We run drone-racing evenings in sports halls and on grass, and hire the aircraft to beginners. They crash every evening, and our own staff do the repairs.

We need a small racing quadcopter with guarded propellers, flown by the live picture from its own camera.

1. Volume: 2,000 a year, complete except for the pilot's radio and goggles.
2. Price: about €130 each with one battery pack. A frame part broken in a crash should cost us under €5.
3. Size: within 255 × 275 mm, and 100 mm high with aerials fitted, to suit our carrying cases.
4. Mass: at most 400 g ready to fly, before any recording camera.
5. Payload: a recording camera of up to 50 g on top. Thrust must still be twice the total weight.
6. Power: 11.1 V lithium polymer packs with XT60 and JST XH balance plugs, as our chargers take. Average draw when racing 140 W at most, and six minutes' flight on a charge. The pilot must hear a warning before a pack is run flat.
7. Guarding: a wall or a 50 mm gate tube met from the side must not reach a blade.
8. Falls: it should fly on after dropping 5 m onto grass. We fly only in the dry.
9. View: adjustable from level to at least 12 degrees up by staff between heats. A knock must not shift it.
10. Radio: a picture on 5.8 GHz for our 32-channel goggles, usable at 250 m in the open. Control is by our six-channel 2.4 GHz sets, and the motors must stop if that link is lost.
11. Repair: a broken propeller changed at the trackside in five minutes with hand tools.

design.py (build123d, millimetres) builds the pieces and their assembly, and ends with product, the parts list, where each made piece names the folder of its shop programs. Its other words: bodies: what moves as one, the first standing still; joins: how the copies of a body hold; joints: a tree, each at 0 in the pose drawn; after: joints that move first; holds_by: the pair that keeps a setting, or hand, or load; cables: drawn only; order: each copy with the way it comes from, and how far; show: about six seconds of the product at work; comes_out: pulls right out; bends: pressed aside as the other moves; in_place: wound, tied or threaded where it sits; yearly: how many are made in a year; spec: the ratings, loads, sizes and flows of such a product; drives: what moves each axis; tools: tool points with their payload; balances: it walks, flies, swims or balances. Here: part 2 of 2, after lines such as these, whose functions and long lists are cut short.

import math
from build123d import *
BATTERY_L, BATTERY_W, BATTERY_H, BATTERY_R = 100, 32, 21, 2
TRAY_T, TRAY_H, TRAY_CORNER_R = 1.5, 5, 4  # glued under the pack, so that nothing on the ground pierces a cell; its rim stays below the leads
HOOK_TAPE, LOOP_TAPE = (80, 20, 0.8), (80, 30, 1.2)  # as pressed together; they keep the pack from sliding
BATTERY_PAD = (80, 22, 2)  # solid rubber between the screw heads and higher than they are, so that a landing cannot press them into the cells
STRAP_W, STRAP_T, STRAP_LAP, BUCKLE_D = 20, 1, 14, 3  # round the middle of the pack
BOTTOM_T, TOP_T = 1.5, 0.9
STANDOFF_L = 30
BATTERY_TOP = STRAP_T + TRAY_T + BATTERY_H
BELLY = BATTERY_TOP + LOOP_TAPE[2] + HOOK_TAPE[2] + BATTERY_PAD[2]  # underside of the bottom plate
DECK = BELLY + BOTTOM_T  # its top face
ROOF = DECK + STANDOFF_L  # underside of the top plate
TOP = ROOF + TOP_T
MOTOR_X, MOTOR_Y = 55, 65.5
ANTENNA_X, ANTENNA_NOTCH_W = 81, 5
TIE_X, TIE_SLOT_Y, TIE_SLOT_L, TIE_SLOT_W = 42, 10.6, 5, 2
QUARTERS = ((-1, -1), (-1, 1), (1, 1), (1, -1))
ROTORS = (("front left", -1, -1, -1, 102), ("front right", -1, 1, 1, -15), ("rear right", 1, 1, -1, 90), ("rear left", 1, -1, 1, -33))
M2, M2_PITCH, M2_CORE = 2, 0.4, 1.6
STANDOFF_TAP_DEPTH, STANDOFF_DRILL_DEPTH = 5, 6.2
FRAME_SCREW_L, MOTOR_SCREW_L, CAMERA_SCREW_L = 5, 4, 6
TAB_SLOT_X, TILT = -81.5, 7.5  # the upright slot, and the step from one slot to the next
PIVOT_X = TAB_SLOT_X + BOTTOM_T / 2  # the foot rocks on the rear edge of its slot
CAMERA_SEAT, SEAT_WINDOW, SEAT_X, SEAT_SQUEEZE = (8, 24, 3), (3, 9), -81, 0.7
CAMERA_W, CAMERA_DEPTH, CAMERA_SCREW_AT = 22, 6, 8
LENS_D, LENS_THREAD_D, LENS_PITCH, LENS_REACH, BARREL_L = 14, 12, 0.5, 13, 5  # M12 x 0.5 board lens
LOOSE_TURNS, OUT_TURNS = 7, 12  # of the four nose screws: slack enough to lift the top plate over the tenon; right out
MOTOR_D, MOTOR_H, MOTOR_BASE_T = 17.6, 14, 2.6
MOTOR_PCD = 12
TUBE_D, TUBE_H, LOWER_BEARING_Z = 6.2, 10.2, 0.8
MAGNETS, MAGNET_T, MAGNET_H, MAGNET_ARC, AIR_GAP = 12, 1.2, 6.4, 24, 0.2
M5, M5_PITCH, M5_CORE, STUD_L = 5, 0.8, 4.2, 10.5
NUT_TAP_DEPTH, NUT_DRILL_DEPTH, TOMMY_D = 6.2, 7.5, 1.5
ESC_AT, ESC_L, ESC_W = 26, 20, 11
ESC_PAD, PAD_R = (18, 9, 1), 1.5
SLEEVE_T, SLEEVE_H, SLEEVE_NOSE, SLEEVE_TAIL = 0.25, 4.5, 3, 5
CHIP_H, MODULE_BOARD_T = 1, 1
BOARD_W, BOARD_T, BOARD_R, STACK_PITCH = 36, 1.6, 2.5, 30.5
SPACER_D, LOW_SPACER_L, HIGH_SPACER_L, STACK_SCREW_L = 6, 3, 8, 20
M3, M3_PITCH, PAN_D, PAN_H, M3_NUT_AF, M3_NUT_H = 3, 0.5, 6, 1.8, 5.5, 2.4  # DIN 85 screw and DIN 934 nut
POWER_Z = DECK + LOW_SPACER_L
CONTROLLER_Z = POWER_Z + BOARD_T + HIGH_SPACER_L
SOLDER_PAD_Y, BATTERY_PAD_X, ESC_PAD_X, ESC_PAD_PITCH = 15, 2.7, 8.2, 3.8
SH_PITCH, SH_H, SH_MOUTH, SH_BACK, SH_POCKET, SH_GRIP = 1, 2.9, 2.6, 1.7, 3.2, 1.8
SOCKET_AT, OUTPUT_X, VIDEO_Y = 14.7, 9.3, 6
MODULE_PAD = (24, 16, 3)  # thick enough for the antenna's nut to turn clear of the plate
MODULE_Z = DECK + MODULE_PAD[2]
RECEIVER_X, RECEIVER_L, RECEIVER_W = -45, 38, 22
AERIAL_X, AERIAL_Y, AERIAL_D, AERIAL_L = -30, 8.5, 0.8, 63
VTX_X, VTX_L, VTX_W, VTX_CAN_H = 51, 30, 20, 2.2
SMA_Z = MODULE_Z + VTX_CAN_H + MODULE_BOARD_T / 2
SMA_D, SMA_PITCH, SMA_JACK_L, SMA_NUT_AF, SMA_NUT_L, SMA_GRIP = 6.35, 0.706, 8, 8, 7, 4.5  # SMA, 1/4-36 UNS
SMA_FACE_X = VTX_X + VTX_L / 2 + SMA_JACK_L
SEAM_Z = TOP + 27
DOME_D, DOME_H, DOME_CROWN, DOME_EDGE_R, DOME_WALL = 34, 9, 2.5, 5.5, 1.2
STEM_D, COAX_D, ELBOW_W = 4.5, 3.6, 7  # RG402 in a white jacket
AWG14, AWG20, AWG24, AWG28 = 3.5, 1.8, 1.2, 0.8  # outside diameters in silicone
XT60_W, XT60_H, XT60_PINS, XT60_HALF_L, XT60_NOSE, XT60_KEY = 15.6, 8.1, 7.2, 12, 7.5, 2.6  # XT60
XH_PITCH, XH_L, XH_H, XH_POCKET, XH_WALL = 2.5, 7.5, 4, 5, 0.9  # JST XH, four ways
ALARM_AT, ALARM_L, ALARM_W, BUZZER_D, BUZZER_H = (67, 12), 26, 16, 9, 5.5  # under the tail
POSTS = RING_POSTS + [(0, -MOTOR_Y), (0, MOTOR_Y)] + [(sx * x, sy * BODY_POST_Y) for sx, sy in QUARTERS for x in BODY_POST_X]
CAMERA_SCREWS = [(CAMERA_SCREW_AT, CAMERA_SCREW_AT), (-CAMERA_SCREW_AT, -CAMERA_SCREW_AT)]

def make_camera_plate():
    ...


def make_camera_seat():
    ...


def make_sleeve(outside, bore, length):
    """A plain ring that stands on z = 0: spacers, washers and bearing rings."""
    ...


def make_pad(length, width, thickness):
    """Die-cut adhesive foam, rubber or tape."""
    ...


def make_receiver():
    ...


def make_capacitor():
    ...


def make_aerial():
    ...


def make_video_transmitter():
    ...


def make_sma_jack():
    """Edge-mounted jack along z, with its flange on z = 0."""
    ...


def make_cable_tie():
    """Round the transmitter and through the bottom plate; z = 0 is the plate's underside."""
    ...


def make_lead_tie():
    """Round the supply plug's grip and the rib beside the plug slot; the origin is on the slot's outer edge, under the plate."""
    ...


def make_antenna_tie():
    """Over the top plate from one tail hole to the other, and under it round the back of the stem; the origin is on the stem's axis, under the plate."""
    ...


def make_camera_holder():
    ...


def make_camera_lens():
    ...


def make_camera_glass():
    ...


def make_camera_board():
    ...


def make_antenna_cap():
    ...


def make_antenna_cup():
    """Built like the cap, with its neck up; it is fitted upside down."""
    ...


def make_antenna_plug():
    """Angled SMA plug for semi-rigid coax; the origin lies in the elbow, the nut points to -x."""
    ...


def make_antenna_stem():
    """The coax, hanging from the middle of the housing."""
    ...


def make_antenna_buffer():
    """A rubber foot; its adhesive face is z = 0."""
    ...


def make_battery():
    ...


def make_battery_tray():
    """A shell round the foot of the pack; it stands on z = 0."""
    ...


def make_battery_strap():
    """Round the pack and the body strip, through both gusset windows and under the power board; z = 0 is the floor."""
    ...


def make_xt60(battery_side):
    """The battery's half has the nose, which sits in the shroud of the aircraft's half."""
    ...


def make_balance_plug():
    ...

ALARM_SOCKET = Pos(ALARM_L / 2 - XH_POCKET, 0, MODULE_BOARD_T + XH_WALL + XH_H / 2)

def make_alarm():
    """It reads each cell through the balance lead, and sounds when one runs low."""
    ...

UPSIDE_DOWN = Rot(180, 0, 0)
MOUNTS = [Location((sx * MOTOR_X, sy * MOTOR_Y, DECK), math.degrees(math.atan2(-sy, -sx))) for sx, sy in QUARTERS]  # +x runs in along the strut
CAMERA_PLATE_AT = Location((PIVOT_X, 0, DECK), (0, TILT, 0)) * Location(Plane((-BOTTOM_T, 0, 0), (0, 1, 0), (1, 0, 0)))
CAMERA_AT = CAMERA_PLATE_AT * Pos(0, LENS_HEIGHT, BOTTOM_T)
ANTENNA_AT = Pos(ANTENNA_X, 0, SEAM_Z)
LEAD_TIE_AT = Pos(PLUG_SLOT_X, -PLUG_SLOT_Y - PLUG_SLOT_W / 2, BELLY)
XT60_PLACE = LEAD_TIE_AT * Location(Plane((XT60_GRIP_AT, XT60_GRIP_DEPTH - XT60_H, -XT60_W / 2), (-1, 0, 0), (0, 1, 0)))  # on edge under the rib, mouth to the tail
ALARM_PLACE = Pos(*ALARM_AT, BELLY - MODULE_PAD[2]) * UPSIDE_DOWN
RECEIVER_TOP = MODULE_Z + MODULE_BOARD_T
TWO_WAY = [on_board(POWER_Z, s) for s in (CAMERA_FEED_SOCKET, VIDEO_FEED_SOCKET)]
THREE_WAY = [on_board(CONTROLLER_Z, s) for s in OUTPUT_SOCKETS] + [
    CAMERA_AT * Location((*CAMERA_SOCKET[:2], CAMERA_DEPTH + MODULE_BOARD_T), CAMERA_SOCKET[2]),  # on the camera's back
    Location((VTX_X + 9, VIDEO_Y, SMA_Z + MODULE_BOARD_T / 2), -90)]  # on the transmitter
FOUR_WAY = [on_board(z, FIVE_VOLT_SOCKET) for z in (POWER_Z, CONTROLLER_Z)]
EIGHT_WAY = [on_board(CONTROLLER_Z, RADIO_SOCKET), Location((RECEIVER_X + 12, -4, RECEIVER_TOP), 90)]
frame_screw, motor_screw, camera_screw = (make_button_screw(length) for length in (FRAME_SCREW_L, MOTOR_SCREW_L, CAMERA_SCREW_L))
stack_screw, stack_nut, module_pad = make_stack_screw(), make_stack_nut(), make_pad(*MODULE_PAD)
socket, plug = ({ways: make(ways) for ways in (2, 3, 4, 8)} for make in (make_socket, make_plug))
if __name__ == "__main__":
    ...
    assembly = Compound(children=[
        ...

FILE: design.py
        *[at * plug[2] for at in TWO_WAY],  # Two-way plug
        *[at * socket[3] for at in THREE_WAY],  # Three-way socket
        *[at * plug[3] for at in THREE_WAY],  # Three-way plug
        *[at * socket[4] for at in FOUR_WAY],  # Four-way socket
        *[at * plug[4] for at in FOUR_WAY],  # Four-way plug
        *[at * socket[8] for at in EIGHT_WAY],  # Eight-way socket
        *[at * plug[8] for at in EIGHT_WAY],  # Eight-way plug
        *[Pos(x, 0, DECK) * module_pad for x in (RECEIVER_X, VTX_X)],  # Module pad
        Pos(RECEIVER_X, 0, MODULE_Z) * make_receiver(),  # Receiver-1
        Pos(RECEIVER_X - 2, -7.5, RECEIVER_TOP) * make_capacitor(),  # Receiver capacitor-1
        Pos(AERIAL_X, AERIAL_Y, RECEIVER_TOP) * make_aerial(),  # Receiver aerial-1
        Pos(VTX_X, 0, MODULE_Z) * make_video_transmitter(),  # Video transmitter-1
        Pos(VTX_X + VTX_L / 2, 0, SMA_Z) * Rot(Y=90) * make_sma_jack(),  # Video transmitter jack-1
        Pos(TIE_X, 0, BELLY) * make_cable_tie(),  # Cable tie-1
        LEAD_TIE_AT * make_lead_tie(),  # Lead tie-1
        Pos(SEAT_X, 0, DECK) * make_camera_seat(),  # Camera seat-1
        CAMERA_PLATE_AT * make_camera_plate(),  # Camera plate-1
        CAMERA_AT * make_camera_holder(),  # Camera holder-1
        CAMERA_AT * make_camera_lens(),  # Camera lens-1
        CAMERA_AT * make_camera_glass(),  # Camera glass-1
        CAMERA_AT * make_camera_board(),  # Camera board-1
        *[CAMERA_AT * Pos(x, y, -BOTTOM_T) * UPSIDE_DOWN * camera_screw for x, y in CAMERA_SCREWS],  # Camera screw
        Pos(ANTENNA_X, 0, SMA_Z) * make_antenna_plug(),  # Antenna plug-1
        ANTENNA_AT * make_antenna_stem(),  # Antenna stem-1
        Pos(ANTENNA_X, 0, SMA_Z + ELBOW_W / 2) * make_sleeve(STEM_D, COAX_D, SEAM_Z - DOME_H + DOME_WALL - SMA_Z - ELBOW_W / 2),  # Antenna stem jacket-1
        ANTENNA_AT * UPSIDE_DOWN * make_antenna_cup(),  # Antenna cup-1
        ANTENNA_AT * make_antenna_cap(),  # Antenna cap-1
        Pos(ANTENNA_X, 0, SMA_Z - ELBOW_W / 2) * make_antenna_buffer(),  # Antenna buffer-1
        Pos(ANTENNA_X, 0, ROOF) * make_antenna_tie(),  # Antenna tie-1
        Pos(Z=BELLY - BATTERY_PAD[2]) * make_pad(*BATTERY_PAD),  # Battery pad-1
        Pos(Z=BATTERY_TOP + LOOP_TAPE[2]) * make_pad(*HOOK_TAPE),  # Hook tape-1
        Pos(Z=BATTERY_TOP) * make_pad(*LOOP_TAPE),  # Loop tape-1
        Pos(Z=STRAP_T + TRAY_T) * make_battery(),  # Battery-1
        Pos(Z=STRAP_T) * make_battery_tray(),  # Battery tray-1
        Pos(Z=0) * make_battery_strap(),  # Battery strap-1
        XT60_PLACE * make_xt60(True),  # Battery plug-1
        XT60_PLACE * make_xt60(False),  # Supply plug-1
        Pos(*ALARM_AT, BELLY - MODULE_PAD[2]) * module_pad,  # Module pad-3
        ALARM_PLACE * make_alarm(),  # Low-cell alarm-1
        ALARM_PLACE * ALARM_SOCKET * make_balance_plug(),  # Balance plug-1
    ])


# ================================================================ Wiring

X, Y, Z = Vector(1, 0, 0), Vector(0, 1, 0), Vector(0, 0, 1)


def wire(d, colour, *stations):
    """A station is a point and a direction, and the body that holds it if that isn't the frame."""
    return {"d": d, "finish": f"{colour} plastic",
            "through": [[body[0] if body else "frame", list(Vector(at)), list(Vector(way).normalized())] for at, way, *body in stations]}


def loom(d, colours, *stations):
    """Wires side by side. A station is a point, a direction and the step from one wire to the next."""
    return [wire(d, colour, *[(Vector(at) + Vector(step) * (k - (len(colours) - 1) / 2), way, *body) for at, way, step, *body in stations])
            for k, colour in enumerate(colours)]


def point(place, *at):
    return (place * Pos(*at)).position


def way(place, *along):
    return point(place, *along) - place.position


def pin(place, across=0):
    """Where a wire leaves the back of a plug."""
    return point(place, across, -SH_MOUTH - SH_GRIP, SH_H / 2)


def drive_wires(mount, output, sx, sy):
    """Three phases to the motor, the supply from the power board and the signal lead to the flight controller."""
    along, across = way(mount, 1, 0, 0), way(mount, 0, sx * sy, 0)
    board = ESC_PAD[2] + SLEEVE_T + CHIP_H + MODULE_BOARD_T
    front, back, clear = ESC_AT - ESC_L / 2 + 1.5, ESC_AT + ESC_L / 2 - 1.5, ESC_AT + ESC_L / 2 + SLEEVE_TAIL + 2
    inward, flat = -sy * Y, way(mount, 0, -AWG28, 0)
    wires = loom(AWG24, ["black"] * 3,
                 (point(mount, TUBE_D / 2 + 1.8, 0, MOTOR_BASE_T - AWG24 / 2), along, across * AWG24),
                 (point(mount, MOTOR_D / 2, 0, MOTOR_BASE_T - AWG24 / 2), along, across * AWG24),
                 (point(mount, front - 2, 0, board + AWG24 / 2), along, across * 2),
                 (point(mount, front, 0, board + AWG24 / 2), along, across * 2))
    for colour, side, pad in (("red", 2 - sx * AWG20 / 2, sx * ESC_PAD_X - ESC_PAD_PITCH / 2), ("black", 2 + sx * AWG20 / 2, sx * ESC_PAD_X + ESC_PAD_PITCH / 2)):
        wires.append(wire(AWG20, colour, (point(mount, back, 0, board + AWG20 / 2) + across * side, along),
                          (point(mount, clear, 0, board + AWG20 / 2) + across * side, along),
                          ((pad, sy * (BOARD_W / 2 + 1), POWER_Z + BOARD_T + AWG20 / 2), inward),
                          ((pad, sy * SOLDER_PAD_Y, POWER_Z + BOARD_T + AWG20 / 2), inward)))
    return wires + loom(AWG28, ["brown", "red", "orange"],
                        (point(mount, back, 0, board + AWG28 / 2) - across * 1.6, along, flat),
                        (point(mount, clear, 0, board + AWG28 / 2) - across * 1.6, along, flat),
                        ((sx * 12, sy * 29.5, DECK + 9), (-sx, -sy * 0.9, 1), flat),
                        (pin(output), inward, way(output, SH_PITCH, 0, 0)))


# Rails
#   BAT  11.1 V, 43 A at most: battery (35C, 56 A), XT60 (60 A), 14 AWG to the power board; from there 20 AWG to each 12 A speed controller.
#        A motor takes 3.8 A in a hover, 8.7 A at full throttle and 10.5 A at full throttle on a fresh pack.
#   5 V  0.3 A: step-down converter on the power board, four-way lead to the flight controller, on to the receiver in the eight-way lead.
#   3.3 V  0.1 A: regulator on the flight controller, for its processor and the gyroscope and accelerometer.
#   VIDEO  10.3 V, 11.7 at most, 0.3 A: 0.75 A resettable fuse and damped LC filter on the power board, a lead each to camera and transmitter,
#        a yellow wire between them.
# Plugs with the same number of ways have the same pin-out, from pin 1:
#   two: ground, VIDEO.  Three: ground, supply (left open on the flight controller), signal.  Four: ground, ground, 5 V, 5 V.
#   Eight: ground, 5 V, six channels.
# Each motor: three 24 AWG phases from its own sensorless speed controller, which takes a PWM signal by the three-way lead. No brakes or encoders.
# The propellers' wash cools motors and speed controllers.
# Low-cell alarm: alone on the pack's balance lead, which carries only the alarm's own 30 mA or so; it calls the pilot down at 3.5 V a cell.
# As on all racers, no fuse or protection circuit can cut the motors in the air.
# Stopping: the sticks disarm it, loss of radio cuts the throttle, and the XT60 plug isolates the aircraft.
# Each lead is cut too short to reach a blade from the places that hold it.
XT60_WAY, XT60_STEP = way(XT60_PLACE, 1, 0, 0), way(XT60_PLACE, 0, XT60_PINS, 0)
PACK_END, SUPPLY_END = (point(XT60_PLACE, side * XT60_HALF_L, 0, XT60_H / 2) for side in (-1, 1))
BALANCE_END = point(ALARM_PLACE * ALARM_SOCKET, XH_L, 0, 0)
CAMERA_OUT, CAMERA_ROW = way(THREE_WAY[4], 0, -1, 0), way(THREE_WAY[4], SH_PITCH, 0, 0)
LEAD_Z, LEAD_BEND_R, BALANCE_BEND_R = POWER_Z + BOARD_T + AWG14 / 2, 11, 4
LOOM_Z = CONTROLLER_Z - 1.1  # between the two boards, over the capacitors
cables = [
    *[w for mount, output, (sx, sy) in zip(MOUNTS, THREE_WAY, QUARTERS) for w in drive_wires(mount, output, sx, sy)],
    *loom(AWG14, ["black", "red"],  # battery to its plug, in one bight under the tail
          ((BATTERY_L / 2, PACK_END.Y + 2 * LEAD_BEND_R, BATTERY_TOP - BATTERY_H / 2), X, Z * AWG14), (PACK_END + Y * 2 * LEAD_BEND_R, X, Z * AWG14),
          (PACK_END + (X + Y) * LEAD_BEND_R, -Y, Z * 5), (PACK_END, XT60_WAY, XT60_STEP)),
    *loom(AWG14, ["black", "red"],  # supply plug, along the pack, up through the left gusset window, to the power board
          (SUPPLY_END, XT60_WAY, XT60_STEP), ((20, -30, BELLY - 8.5), (-1, -0.25, -0.1), (-1.5, 3.5, 0.8)), ((3, -28.5, DECK), (-0.3, 0.6, 1), (3.2, 2.5, 1)),
          ((0, -SOLDER_PAD_Y, LEAD_Z), (0, 1, -0.15), X * 2 * BATTERY_PAD_X)),
    *loom(AWG24, ["black", "blue", "yellow", "red"],  # balance lead, under the alarm and back into it
          ((BATTERY_L / 2, BALANCE_END.Y - 2, BALANCE_END.Z - 2 * BALANCE_BEND_R), X, Y * AWG24), (BALANCE_END - Z * 2 * BALANCE_BEND_R, X, Y * 2),
          (BALANCE_END + (X - Z) * BALANCE_BEND_R, Z, Y * XH_PITCH), (BALANCE_END, -X, Y * XH_PITCH)),
    *loom(AWG28, ["red", "red", "black", "black"],  # 5 V up the right side of the stack
          (pin(FOUR_WAY[0]), Y, X * SH_PITCH), ((0, 25, CONTROLLER_Z - 1.7), Z, X * SH_PITCH), (pin(FOUR_WAY[1]), -Y, X * SH_PITCH)),
    *loom(AWG28, ["black", "red", "white", "blue", "yellow", "green", "white", "blue"],  # receiver, through the stack inside its spacers, up to the flight controller
          (pin(EIGHT_WAY[1]), X, Y * SH_PITCH), ((-12, -4, LOOM_Z), X, Y * AWG28), ((0, -14, LOOM_Z), -Y, X * AWG28),
          (pin(EIGHT_WAY[0]) - Z * 5.2, -Y, X * AWG28), (pin(EIGHT_WAY[0]) - (Y + Z) * 2.6, Z, X * SH_PITCH), (pin(EIGHT_WAY[0]), Y, X * SH_PITCH)),
    *loom(AWG28, ["red", "black"],  # camera's supply, with slack for its tilt
          (pin(THREE_WAY[4], -SH_PITCH / 2), CAMERA_OUT, -CAMERA_ROW, "camera"), ((-61, 7, DECK + 11), X, (Y - Z) * AWG28),
          ((-42, VIDEO_Y - 1, DECK + 9), X, Y * AWG28), (pin(TWO_WAY[0]), X, Y * SH_PITCH)),
    *loom(AWG28, ["black", "red"],  # transmitter's supply, with half a twist
          (pin(TWO_WAY[1]), X, Y * SH_PITCH), ((TIE_X, VIDEO_Y + 0.5, DECK + 9), X, Z * 1.5 * AWG28), (pin(THREE_WAY[5], -SH_PITCH / 2), X, -Y * SH_PITCH)),
    wire(AWG28, "yellow",  # video signal, between the two boards
         (pin(THREE_WAY[4], SH_PITCH), CAMERA_OUT, "camera"), ((-61, 4, DECK + 13), (1, -0.1, 0)), ((-36, 2, LOOM_Z), X), ((-20, 2, LOOM_Z), X), ((20, 2, LOOM_Z), X),
         ((TIE_X, VIDEO_Y - 1, DECK + 9), X), (pin(THREE_WAY[5], SH_PITCH), X)),
]


# ================================================================ Product

def copies(piece, count, first=0):
    return [f"{piece}-{first + k + 1}" for k in range(count)]


def thread(male, d, pitch, start, end, **more):
    return {"male": male, "d": d, "pitch": pitch, "from": list(start), "to": list(end), **more}


def bought(name, material, finish, grams, **more):
    return {"bought": name, "material": material, "finish": finish, "grams": grams, **more}


def made(folder, material, finish, **more):
    return {"folder": folder, "material": material, "finish": finish, **more}


def put(names, way_in=(0, 0, 1), travel=40):
    return {"put": [names] if isinstance(names, str) else names, "from": list(way_in), "travel": travel}


def plug_in(name, place):
    return put(name, way(place, 0, -1, 0), SH_POCKET + 1)


def motor_stator_parts(k):
    return [f"Motor {part}-{k + 1}" for part in ("base", "stator", "winding")] + copies("Motor bearing outer ring", 2, 2 * k)


def motor_rotor_parts(k):
    return ([BELLS[k]] + [f"Motor {part}-{k + 1}" for part in ("rotor ring", "shaft", "washer", "clip")]
            + copies("Motor bearing inner ring", 2, 2 * k) + copies("Motor magnet", MAGNETS, MAGNETS * k))


HANDS = ["CCW" if hand > 0 else "CW" for _, _, _, hand, _ in ROTORS]
BELLS = [f"Motor bell {hand}-{k // 2 + 1}" for k, hand in enumerate(HANDS)]
NUTS = [f"Propeller nut {hand}-{k // 2 + 1}" for k, hand in enumerate(HANDS)]
PROPELLERS = [f"{'Front' if k < 2 else 'Rear'} propeller {hand}-1" for k, hand in enumerate(HANDS)]
NOSE_POSTS = [k for k, (x, y) in enumerate(POSTS) if x < TAB_SLOT_X and abs(y) < MOTOR_Y / 2]
SCREWS_LOOSE = {f"nose screw {n + 1}": 360 * LOOSE_TURNS for n in range(len(NOSE_POSTS))}
CAMERA_PARTS = ["Camera holder-1", "Camera lens-1", "Camera glass-1", "Camera board-1"]
CAMERA_FIXINGS = copies("Camera screw", 2)
ANTENNA_PARTS = [f"Antenna {part}-1" for part in ("plug", "stem", "stem jacket", "cup", "cap")]
DRIVE_PARTS = [part for k in range(4) for part in (*motor_stator_parts(k), *motor_rotor_parts(k), f"Speed controller-{k + 1}", f"Speed controller sleeve-{k + 1}")]
RECEIVER_PARTS = ["Receiver-1", "Receiver capacitor-1", "Receiver aerial-1"]
SOCKETS = {"Power board-1": [*copies("Two-way socket", 2), "Four-way socket-1"],
           "Flight controller-1": ["Four-way socket-2", *copies("Three-way socket", 4), "Eight-way socket-1"],
           "Camera board-1": ["Three-way socket-5"], "Video transmitter-1": ["Three-way socket-6"], "Receiver-1": ["Eight-way socket-2"]}
CAMERA_BACK = way(CAMERA_AT, 0, 0, 1)
DOWN = (0, 0, -1)

CARBON = "phenolic laminate", "#2b2b2d plastic"
MOTOR = "brushless outrunner motor 1306, 3100 KV, 11.1 V, 6 A, 11 A for 10 s, sensorless, M5 stud"
ESC = "brushless speed controller 12 A, 11.1 V, sensorless, with loose heat-shrink sleeve"
CAMERA = "FPV board camera 700 TVL, 127 degrees, 7.5 to 13 V, 0.8 W"
RECEIVER = "radio receiver module 2.4 GHz, 6 channels PWM, 5 V, 0.15 W"
TRANSMITTER = "video transmitter module 5.8 GHz, 200 mW, 32 channels, 7 to 24 V, 2.4 W"
ANTENNA = "mushroom antenna 5.8 GHz, circularly polarised, 50 ohm, with angled SMA plug"
FLEECE = "self-adhesive hook-and-loop tape, low profile"
TIE = "cable tie 2.5 x 100, nylon, 80 N", "pa66", "black plastic", 0.3
STUD = (0, 0, MOTOR_H), (0, 0, MOTOR_H + STUD_L)
NUT_THREAD = (0, 0, 0), (0, 0, NUT_TAP_DEPTH)
MOTOR_HOLES = [(X * MOTOR_PCD / 2).rotate(Axis.Z, 45 + 90 * k) for k in range(4)]
ROTOR_TORQUE, ROTOR_PEAK = 0.018, 0.031  # at the motor's steady 6 A; at full throttle on a fresh pack
ROTOR_RPM = 34400  # unloaded at 11.1 V, and about 21,000 with the propeller

product = {
    "name": "FPV racing quadcopter with propeller guards",
    "yearly": 2000,
    "balances": True,
    "pieces": {
        "Bottom plate": made("bottom_plate", *CARBON),
        "Top plate": made("top_plate", *CARBON, flexible=True),
        "Camera plate": made("camera_plate", *CARBON),
        "Standoff": made("standoff", "aluminium 6061-T6", "#a3141e anodised", threads=[
            thread(False, M2, M2_PITCH, (0, 0, end * STANDOFF_L / 2), (0, 0, end * (STANDOFF_L / 2 - STANDOFF_TAP_DEPTH))) for end in (1, -1)]),
        "Front propeller CW": made("propeller_cw", "PA6-GF30", "black plastic"),
        "Front propeller CCW": made("propeller_ccw", "PA6-GF30", "black plastic"),
        "Rear propeller CW": made("propeller_cw", "PA6-GF30", "#ff7a0a plastic"),
        "Rear propeller CCW": made("propeller_ccw", "PA6-GF30", "#ff7a0a plastic"),
        # The CW nuts and the CW bells' studs have left-hand threads, under the same size and pitch as the others
        "Propeller nut CW": made("propeller_nut_cw", "aluminium 6061-T6", "black anodised", threads=[thread(False, M5, M5_PITCH, *NUT_THREAD, left=True)]),
        "Propeller nut CCW": made("propeller_nut_ccw", "aluminium 6061-T6", "aluminium", threads=[thread(False, M5, M5_PITCH, *NUT_THREAD)]),
        "Power board": made("power_board", "FR4", "black plastic"),
        "Flight controller": made("flight_controller", "FR4", "black plastic"),
        "Speed controller pad": made("esc_pad", "foam", "black foam"),
        "Module pad": made("module_pad", "foam", "black foam"),
        "Camera seat": made("camera_seat", "rubber EPDM", "black rubber"),
        "Battery pad": made("battery_pad", "rubber EPDM", "black rubber"),
        "Battery tray": made("battery_tray", "polycarbonate", "black plastic"),
        "Warning label": bought("self-adhesive vinyl label 13 x 18, printed: DISARM before coming near, UNPLUG before reaching in", "PVC", "yellow plastic", 0.06),
        "Frame screw": bought("button head socket screw M2 x 5, stainless A2, nylon locking patch", "stainless steel", "stainless steel", 0.17,
                              threads=[thread(True, M2, M2_PITCH, (0, 0, 0), (0, 0, -FRAME_SCREW_L))]),
        # Bonded in, so that a standoff stays fast on the bottom plate while its upper screw is turned
        "Lower frame screw": bought("button head socket screw M2 x 5, stainless A2, thread lock", "stainless steel", "stainless steel", 0.17,
                                    threads=[thread(True, M2, M2_PITCH, (0, 0, 0), (0, 0, -FRAME_SCREW_L))]),
        "Motor screw": bought("button head socket screw M2 x 4, stainless A2, thread lock", "stainless steel", "stainless steel", 0.14,
                              threads=[thread(True, M2, M2_PITCH, (0, 0, 0), (0, 0, -MOTOR_SCREW_L))]),
        "Camera screw": bought("button head socket screw M2 x 6, stainless A2", "stainless steel", "stainless steel", 0.19,
                               threads=[thread(True, M2, M2_PITCH, (0, 0, 0), (0, 0, -CAMERA_SCREW_L))]),
        "Motor base": bought(MOTOR, "aluminium", "black anodised", 1.5,
                             threads=[thread(False, M2, M2_PITCH, at, at + Z * MOTOR_BASE_T) for at in MOTOR_HOLES]),
        "Motor stator": bought(MOTOR, "silicon steel", "#3c4a3c paint", 2.3),
        "Motor winding": bought(MOTOR, "copper", "copper", 1.6),
        "Motor bearing outer ring": bought(MOTOR, "bearing steel", "steel", 0.13),
        "Motor bearing inner ring": bought(MOTOR, "bearing steel", "steel", 0.07),
        "Motor bell CW": bought(MOTOR, "aluminium", "black anodised", 1.1, threads=[thread(True, M5, M5_PITCH, *STUD, left=True)]),
        "Motor bell CCW": bought(MOTOR, "aluminium", "black anodised", 1.1, threads=[thread(True, M5, M5_PITCH, *STUD)]),
        "Motor rotor ring": bought(MOTOR, "steel", "blackened steel", 2.9),
        "Motor magnet": bought(MOTOR, "neodymium", "nickel", 0.17),
        "Motor shaft": bought(MOTOR, "hardened steel", "steel", 0.4),
        "Motor washer": bought(MOTOR, "brass", "brass", 0.01),
        "Motor clip": bought(MOTOR, "spring steel", "steel", 0.03),
        "Speed controller": bought(ESC, "FR4", "#1d5c34 plastic", 1.5),
        "Speed controller sleeve": bought(ESC, "polyolefin", "#1c1c1e plastic", 0.3),
        "Tape wrap": bought("PVC insulating tape, 8 wide", "PVC", "black plastic", 0.1, flexible=True),
        "Stack screw": bought("nylon slotted pan head screw M3 x 20", "PA66", "white plastic", 0.2,
                              threads=[thread(True, M3, M3_PITCH, (0, 0, 0), (0, 0, -STACK_SCREW_L))]),
        "Stack nut": bought("nylon hexagon nut M3", "PA66", "white plastic", 0.05, threads=[thread(False, M3, M3_PITCH, (0, 0, 0), (0, 0, M3_NUT_H))]),
        "Short spacer": bought("round spacer M3 x 3, bore 3.2, outside 6, nylon", "pa6", "natural white nylon", 0.07),
        "Long spacer": bought("round spacer M3 x 8, bore 3.2, outside 6, nylon", "pa6", "natural white nylon", 0.185),
        **{f"{name}-way {half}": bought(f"JST SH connector {half}, {ways} ways, 1 A", "PA66", "#eeeadc plastic", 0.03 * ways)
           for name, ways in (("Two", 2), ("Three", 3), ("Four", 4), ("Eight", 8)) for half in ("socket", "plug")},
        "Receiver": bought(RECEIVER, "FR4", "#2f7a55 plastic", 5),
        "Receiver capacitor": bought(RECEIVER, "tantalum", "#e8974a plastic", 0.2),
        "Receiver aerial": bought(RECEIVER, "copper", "black plastic", 0.2, flexible=True),
        "Video transmitter": bought(TRANSMITTER, "FR4", "#56627e plastic", 6),
        "Video transmitter jack": bought(TRANSMITTER, "brass", "gold", 1.5, threads=[thread(True, SMA_D, SMA_PITCH, (0, 0, 2), (0, 0, SMA_JACK_L))]),
        "Cable tie": bought(*TIE, flexible=True),
        "Lead tie": bought(*TIE, flexible=True),
        "Antenna tie": bought(*TIE, flexible=True),
        "Camera holder": bought(CAMERA, "ABS", "black plastic", 2.5, threads=[
            thread(False, LENS_THREAD_D, LENS_PITCH, (0, 0, -BARREL_L), (0, 0, CAMERA_DEPTH / 2)),
            *[thread(False, M2, M2_PITCH, (x, y, 0), (x, y, CAMERA_DEPTH - 1)) for x, y in CAMERA_SCREWS]]),
        "Camera lens": bought(CAMERA, "aluminium", "black anodised", 4, threads=[thread(True, LENS_THREAD_D, LENS_PITCH, (0, 0, -BARREL_L - 2), (0, 0, 2))]),
        "Camera glass": bought(CAMERA, "glass", "clear", 0.2),
        "Camera board": bought(CAMERA, "FR4", "#1d5c34 plastic", 2.8),
        "Antenna plug": bought(ANTENNA, "brass", "gold", 4, threads=[
            thread(False, SMA_D, SMA_PITCH, (SMA_FACE_X - ANTENNA_X - SMA_GRIP, 0, 0), (SMA_FACE_X - ANTENNA_X, 0, 0))]),
        "Antenna stem": bought(ANTENNA, "copper", "tin", 2.4),
        "Antenna stem jacket": bought(ANTENNA, "PVC", "white plastic", 0.4),
        "Antenna cup": bought(ANTENNA, "ASA", "white plastic", 2.2),
        "Antenna cap": bought(ANTENNA, "ASA", "white plastic", 2.2),
        "Antenna buffer": bought("self-adhesive rubber foot 8 x 2.2, 1 kg", "polyurethane", "black rubber", 0.11),
        "Battery strap": bought("hook-and-loop battery strap 20 x 160, with buckle", "nylon", "black fabric", 3.2, flexible=True),
        "Hook tape": bought(FLEECE, "nylon", "black fabric", 0.7),
        "Loop tape": bought(FLEECE, "nylon", "black fabric", 0.8),
        "Battery": bought("lithium polymer battery pack 3S, 11.1 V, 1.6 Ah, 35C, with balance lead", "lithium polymer", "#202124 plastic", 112),
        "Battery plug": bought("XT60 connector, female, 60 A", "PA66", "#f2b01e plastic", 3.5),
        "Supply plug": bought("XT60 connector, male, 60 A", "PA66", "#f2b01e plastic", 3.5),
        "Balance plug": bought("JST XH connector plug, 4 ways, 3 A", "PA66", "white plastic", 0.4),
        "Low-cell alarm": bought("low-voltage alarm module for 3S lithium polymer packs, 3.5 V a cell, with buzzer and JST XH socket", "FR4", "black plastic", 3.5),
    },
    "bodies": {
        "frame": ["Bottom plate-1"],
        **{f"{name} rotor": [*motor_rotor_parts(k), PROPELLERS[k], NUTS[k]] for k, (name, *_) in enumerate(ROTORS)},
        "camera": ["Camera plate-1", *CAMERA_PARTS, *CAMERA_FIXINGS, "Three-way socket-5", "Three-way plug-5"],
        **{name: [f"Frame screw-{k + 1}"] for name, k in zip(SCREWS_LOOSE, NOSE_POSTS)},
    },
    "joins": [
        *[join for k in range(1, 5) for join in (
            [f"Speed controller pad-{k}", "Bottom plate-1", "glue"], [f"Speed controller sleeve-{k}", f"Speed controller pad-{k}", "glue"],
            [f"Tape wrap-{k}", f"Speed controller sleeve-{k}", "glue"], [f"Tape wrap-{k}", "Bottom plate-1", "glue"])],
        *[[socket, board, "solder"] for board, sockets in SOCKETS.items() for socket in sockets],
        # The plugs here and the XT60 below are held by friction and pull out by hand
        *[[socket.replace("socket", "plug"), socket, "press"] for sockets in SOCKETS.values() for socket in sockets],
        ["Module pad-1", "Bottom plate-1", "glue"], ["Receiver-1", "Module pad-1", "glue"],
        ["Module pad-2", "Bottom plate-1", "glue"], ["Video transmitter-1", "Module pad-2", "glue"],
        ["Cable tie-1", "Video transmitter-1", "tie"], ["Lead tie-1", "Bottom plate-1", "tie"], ["Lead tie-1", "Supply plug-1", "tie"],
        ["Module pad-3", "Bottom plate-1", "glue"], ["Low-cell alarm-1", "Module pad-3", "glue"], ["Balance plug-1", "Low-cell alarm-1", "press"],
        ["Camera seat-1", "Bottom plate-1", "glue"],
        *[[label, "Top plate-1", "glue"] for label in copies("Warning label", 2)],
        ["Camera glass-1", "Camera lens-1", "glue"], ["Camera lens-1", "Camera holder-1", "glue"],  # the lens is focused, then locked
        ["Antenna buffer-1", "Antenna plug-1", "glue"], ["Antenna tie-1", "Antenna stem jacket-1", "tie"], ["Antenna tie-1", "Top plate-1", "tie"],
        ["Battery pad-1", "Bottom plate-1", "glue"], ["Hook tape-1", "Battery pad-1", "glue"], ["Loop tape-1", "Battery-1", "glue"],
        ["Battery tray-1", "Battery-1", "glue"], ["Battery strap-1", "Battery tray-1", "tie"], ["Battery strap-1", "Bottom plate-1", "tie"], ["Battery plug-1", "Supply plug-1", "press"],
    ],
    "joints": [
        *[{"name": name, "type": "hinge", "on": "frame", "moves": f"{name} rotor", "at": [sx * MOTOR_X, sy * MOTOR_Y, DECK + TUBE_H / 2], "axis": [0, 0, hand]}
          for name, sx, sy, hand, _ in ROTORS],
        *[{"name": name, "type": "screw", "on": "frame", "moves": name, "at": [*POSTS[k], ROOF], "axis": [0, 0, 1], "pitch": M2_PITCH,
           "range": [0, 360 * OUT_TURNS], "comes_out": True} for name, k in zip(SCREWS_LOOSE, NOSE_POSTS)],
        # No pin: the plate rocks on its foot, and stands only in one of the three slots
        {"name": "camera tilt", "type": "hinge", "on": "frame", "moves": "camera", "at": [PIVOT_X, 0, DECK], "axis": [0, 1, 0], "range": [-TILT, TILT],
         "after": SCREWS_LOOSE, "holds_by": ["Top plate-1", "Camera plate-1"]},
    ],
    "bends": [["Top plate-1", "Camera plate-1"]],  # only while the nose screws are slack and the tenon passes from slot to slot
    "drives": [{"joint": name, "by": [f"Motor stator-{k + 1}", f"Motor rotor ring-{k + 1}"],
                "rated": ROTOR_TORQUE, "peak": ROTOR_PEAK, "speed": 6 * ROTOR_RPM, "brake": False} for k, (name, *_) in enumerate(ROTORS)],
    "tools": [{"on": "Top plate-1", "at": [0, 0, TOP], "payload_kg": 0.05}],  # a small recording camera under an elastic band
    "cables": cables,
    "order": [
        put("Bottom plate-1"),
        put(copies("Speed controller pad", 4)),
        put(copies("Stack screw", 4), DOWN, 25),
        put(copies("Short spacer", 4)),
        # All sockets are soldered with their boards' other parts, and the bought modules come with theirs
        {"group": "power board", "steps": [put("Power board-1"), put(SOCKETS["Power board-1"])]},
        # The harness is soldered on the bench, where the iron reaches both sides: each motor to its bare speed controller, the sleeve shrunk over
        # the joints, then all supply leads to the power board. It is laid in as one, and the supply plug goes down through the left gusset window.
        put([*DRIVE_PARTS, "@power board"]),
        put(copies("Motor screw", 16), DOWN, 10),
        {"put": copies("Tape wrap", 4), "in_place": "wound"},
        put("Supply plug-1", DOWN, 20),
        {"put": ["Lead tie-1"], "in_place": "tied"},
        *[plug_in(f"Two-way plug-{k + 1}", TWO_WAY[k]) for k in range(2)],
        plug_in("Four-way plug-1", FOUR_WAY[0]),
        put(copies("Long spacer", 4)),
        {"group": "flight controller", "steps": [put("Flight controller-1"), put(SOCKETS["Flight controller-1"])]},
        put("@flight controller"),
        put(copies("Stack nut", 4)),
        plug_in("Four-way plug-2", FOUR_WAY[1]),
        *[plug_in(f"Three-way plug-{k + 1}", THREE_WAY[k]) for k in range(4)],
        put(copies("Module pad", 2)),
        {"group": "receiver", "steps": [put(RECEIVER_PARTS), put("Eight-way socket-2")]},
        put("@receiver"),
        *[plug_in(f"Eight-way plug-{k + 1}", EIGHT_WAY[k]) for k in range(2)],
        {"group": "transmitter", "steps": [put(["Video transmitter-1", "Video transmitter jack-1"]), put("Three-way socket-6")]},
        put("@transmitter"),
        {"put": ["Cable tie-1"], "in_place": "tied"},
        plug_in("Three-way plug-6", THREE_WAY[5]),
        # First power-up, with the propellers off. The transmitter must not run with an open jack, and the antenna follows the top plate:
        # a 50 ohm test load is screwed on until the supply is off again
        # A soft collet holds each standoff while its screw is driven
        *[step for k in range(1, len(POSTS) + 1) for step in (put(f"Standoff-{k}"), put(f"Lower frame screw-{k}", DOWN, 10))],
        put(PROPELLERS),
        put(NUTS),
        put("Camera seat-1"),
        {"group": "camera", "steps": [put(CAMERA_PARTS), put("Three-way socket-5", CAMERA_BACK), put("Camera plate-1", -CAMERA_BACK, 20),
                                      put(CAMERA_FIXINGS, -CAMERA_BACK, 15), plug_in("Three-way plug-5", THREE_WAY[4])]},
        put("@camera"),  # its foot goes right through the bottom plate and keeps it standing
        put("Top plate-1", travel=50),
        put(copies("Frame screw", len(POSTS)), travel=10),
        put(copies("Warning label", 2)),
        {"group": "antenna", "steps": [put(ANTENNA_PARTS), put("Antenna buffer-1", DOWN, 10)]},
        put("@antenna", X),
        {"put": ["Antenna tie-1"], "in_place": "tied"},
        put(["Battery pad-1", "Module pad-3"], DOWN, 10),
        put(["Hook tape-1", "Low-cell alarm-1"], DOWN, 15),
        {"group": "battery", "steps": [put("Battery-1"), put("Loop tape-1"), put("Battery tray-1", DOWN, 10)]},
        put("@battery", DOWN, 20),
        {"put": ["Battery strap-1"], "in_place": "threaded"},
        # These two hang on the pack's leads
        put("Battery plug-1", -XT60_WAY, 10),
        put("Balance plug-1", X, 10),
    ],
    "show": [
        {"move": SCREWS_LOOSE, "seconds": 0.6},
        {"move": {"camera tilt": TILT}, "seconds": 0.6},
        {"move": dict.fromkeys(SCREWS_LOOSE, 0), "seconds": 0.6},
        {"move": {name: 360 for name, *_ in ROTORS}, "seconds": 1},
        {"move": {name: 3600 for name, *_ in ROTORS}, "seconds": 3, "steady": True},
    ],
    "spec": {"size": [228, 249, None], "grams": 379,
             "volts": 11.1, "watts": 158, "run_hours": 0.09, "drop_mm": 5000},  # the watts are for racing, which the alarm ends after 5.4 minutes; six are flown at 142 W, and a hover takes 101
}
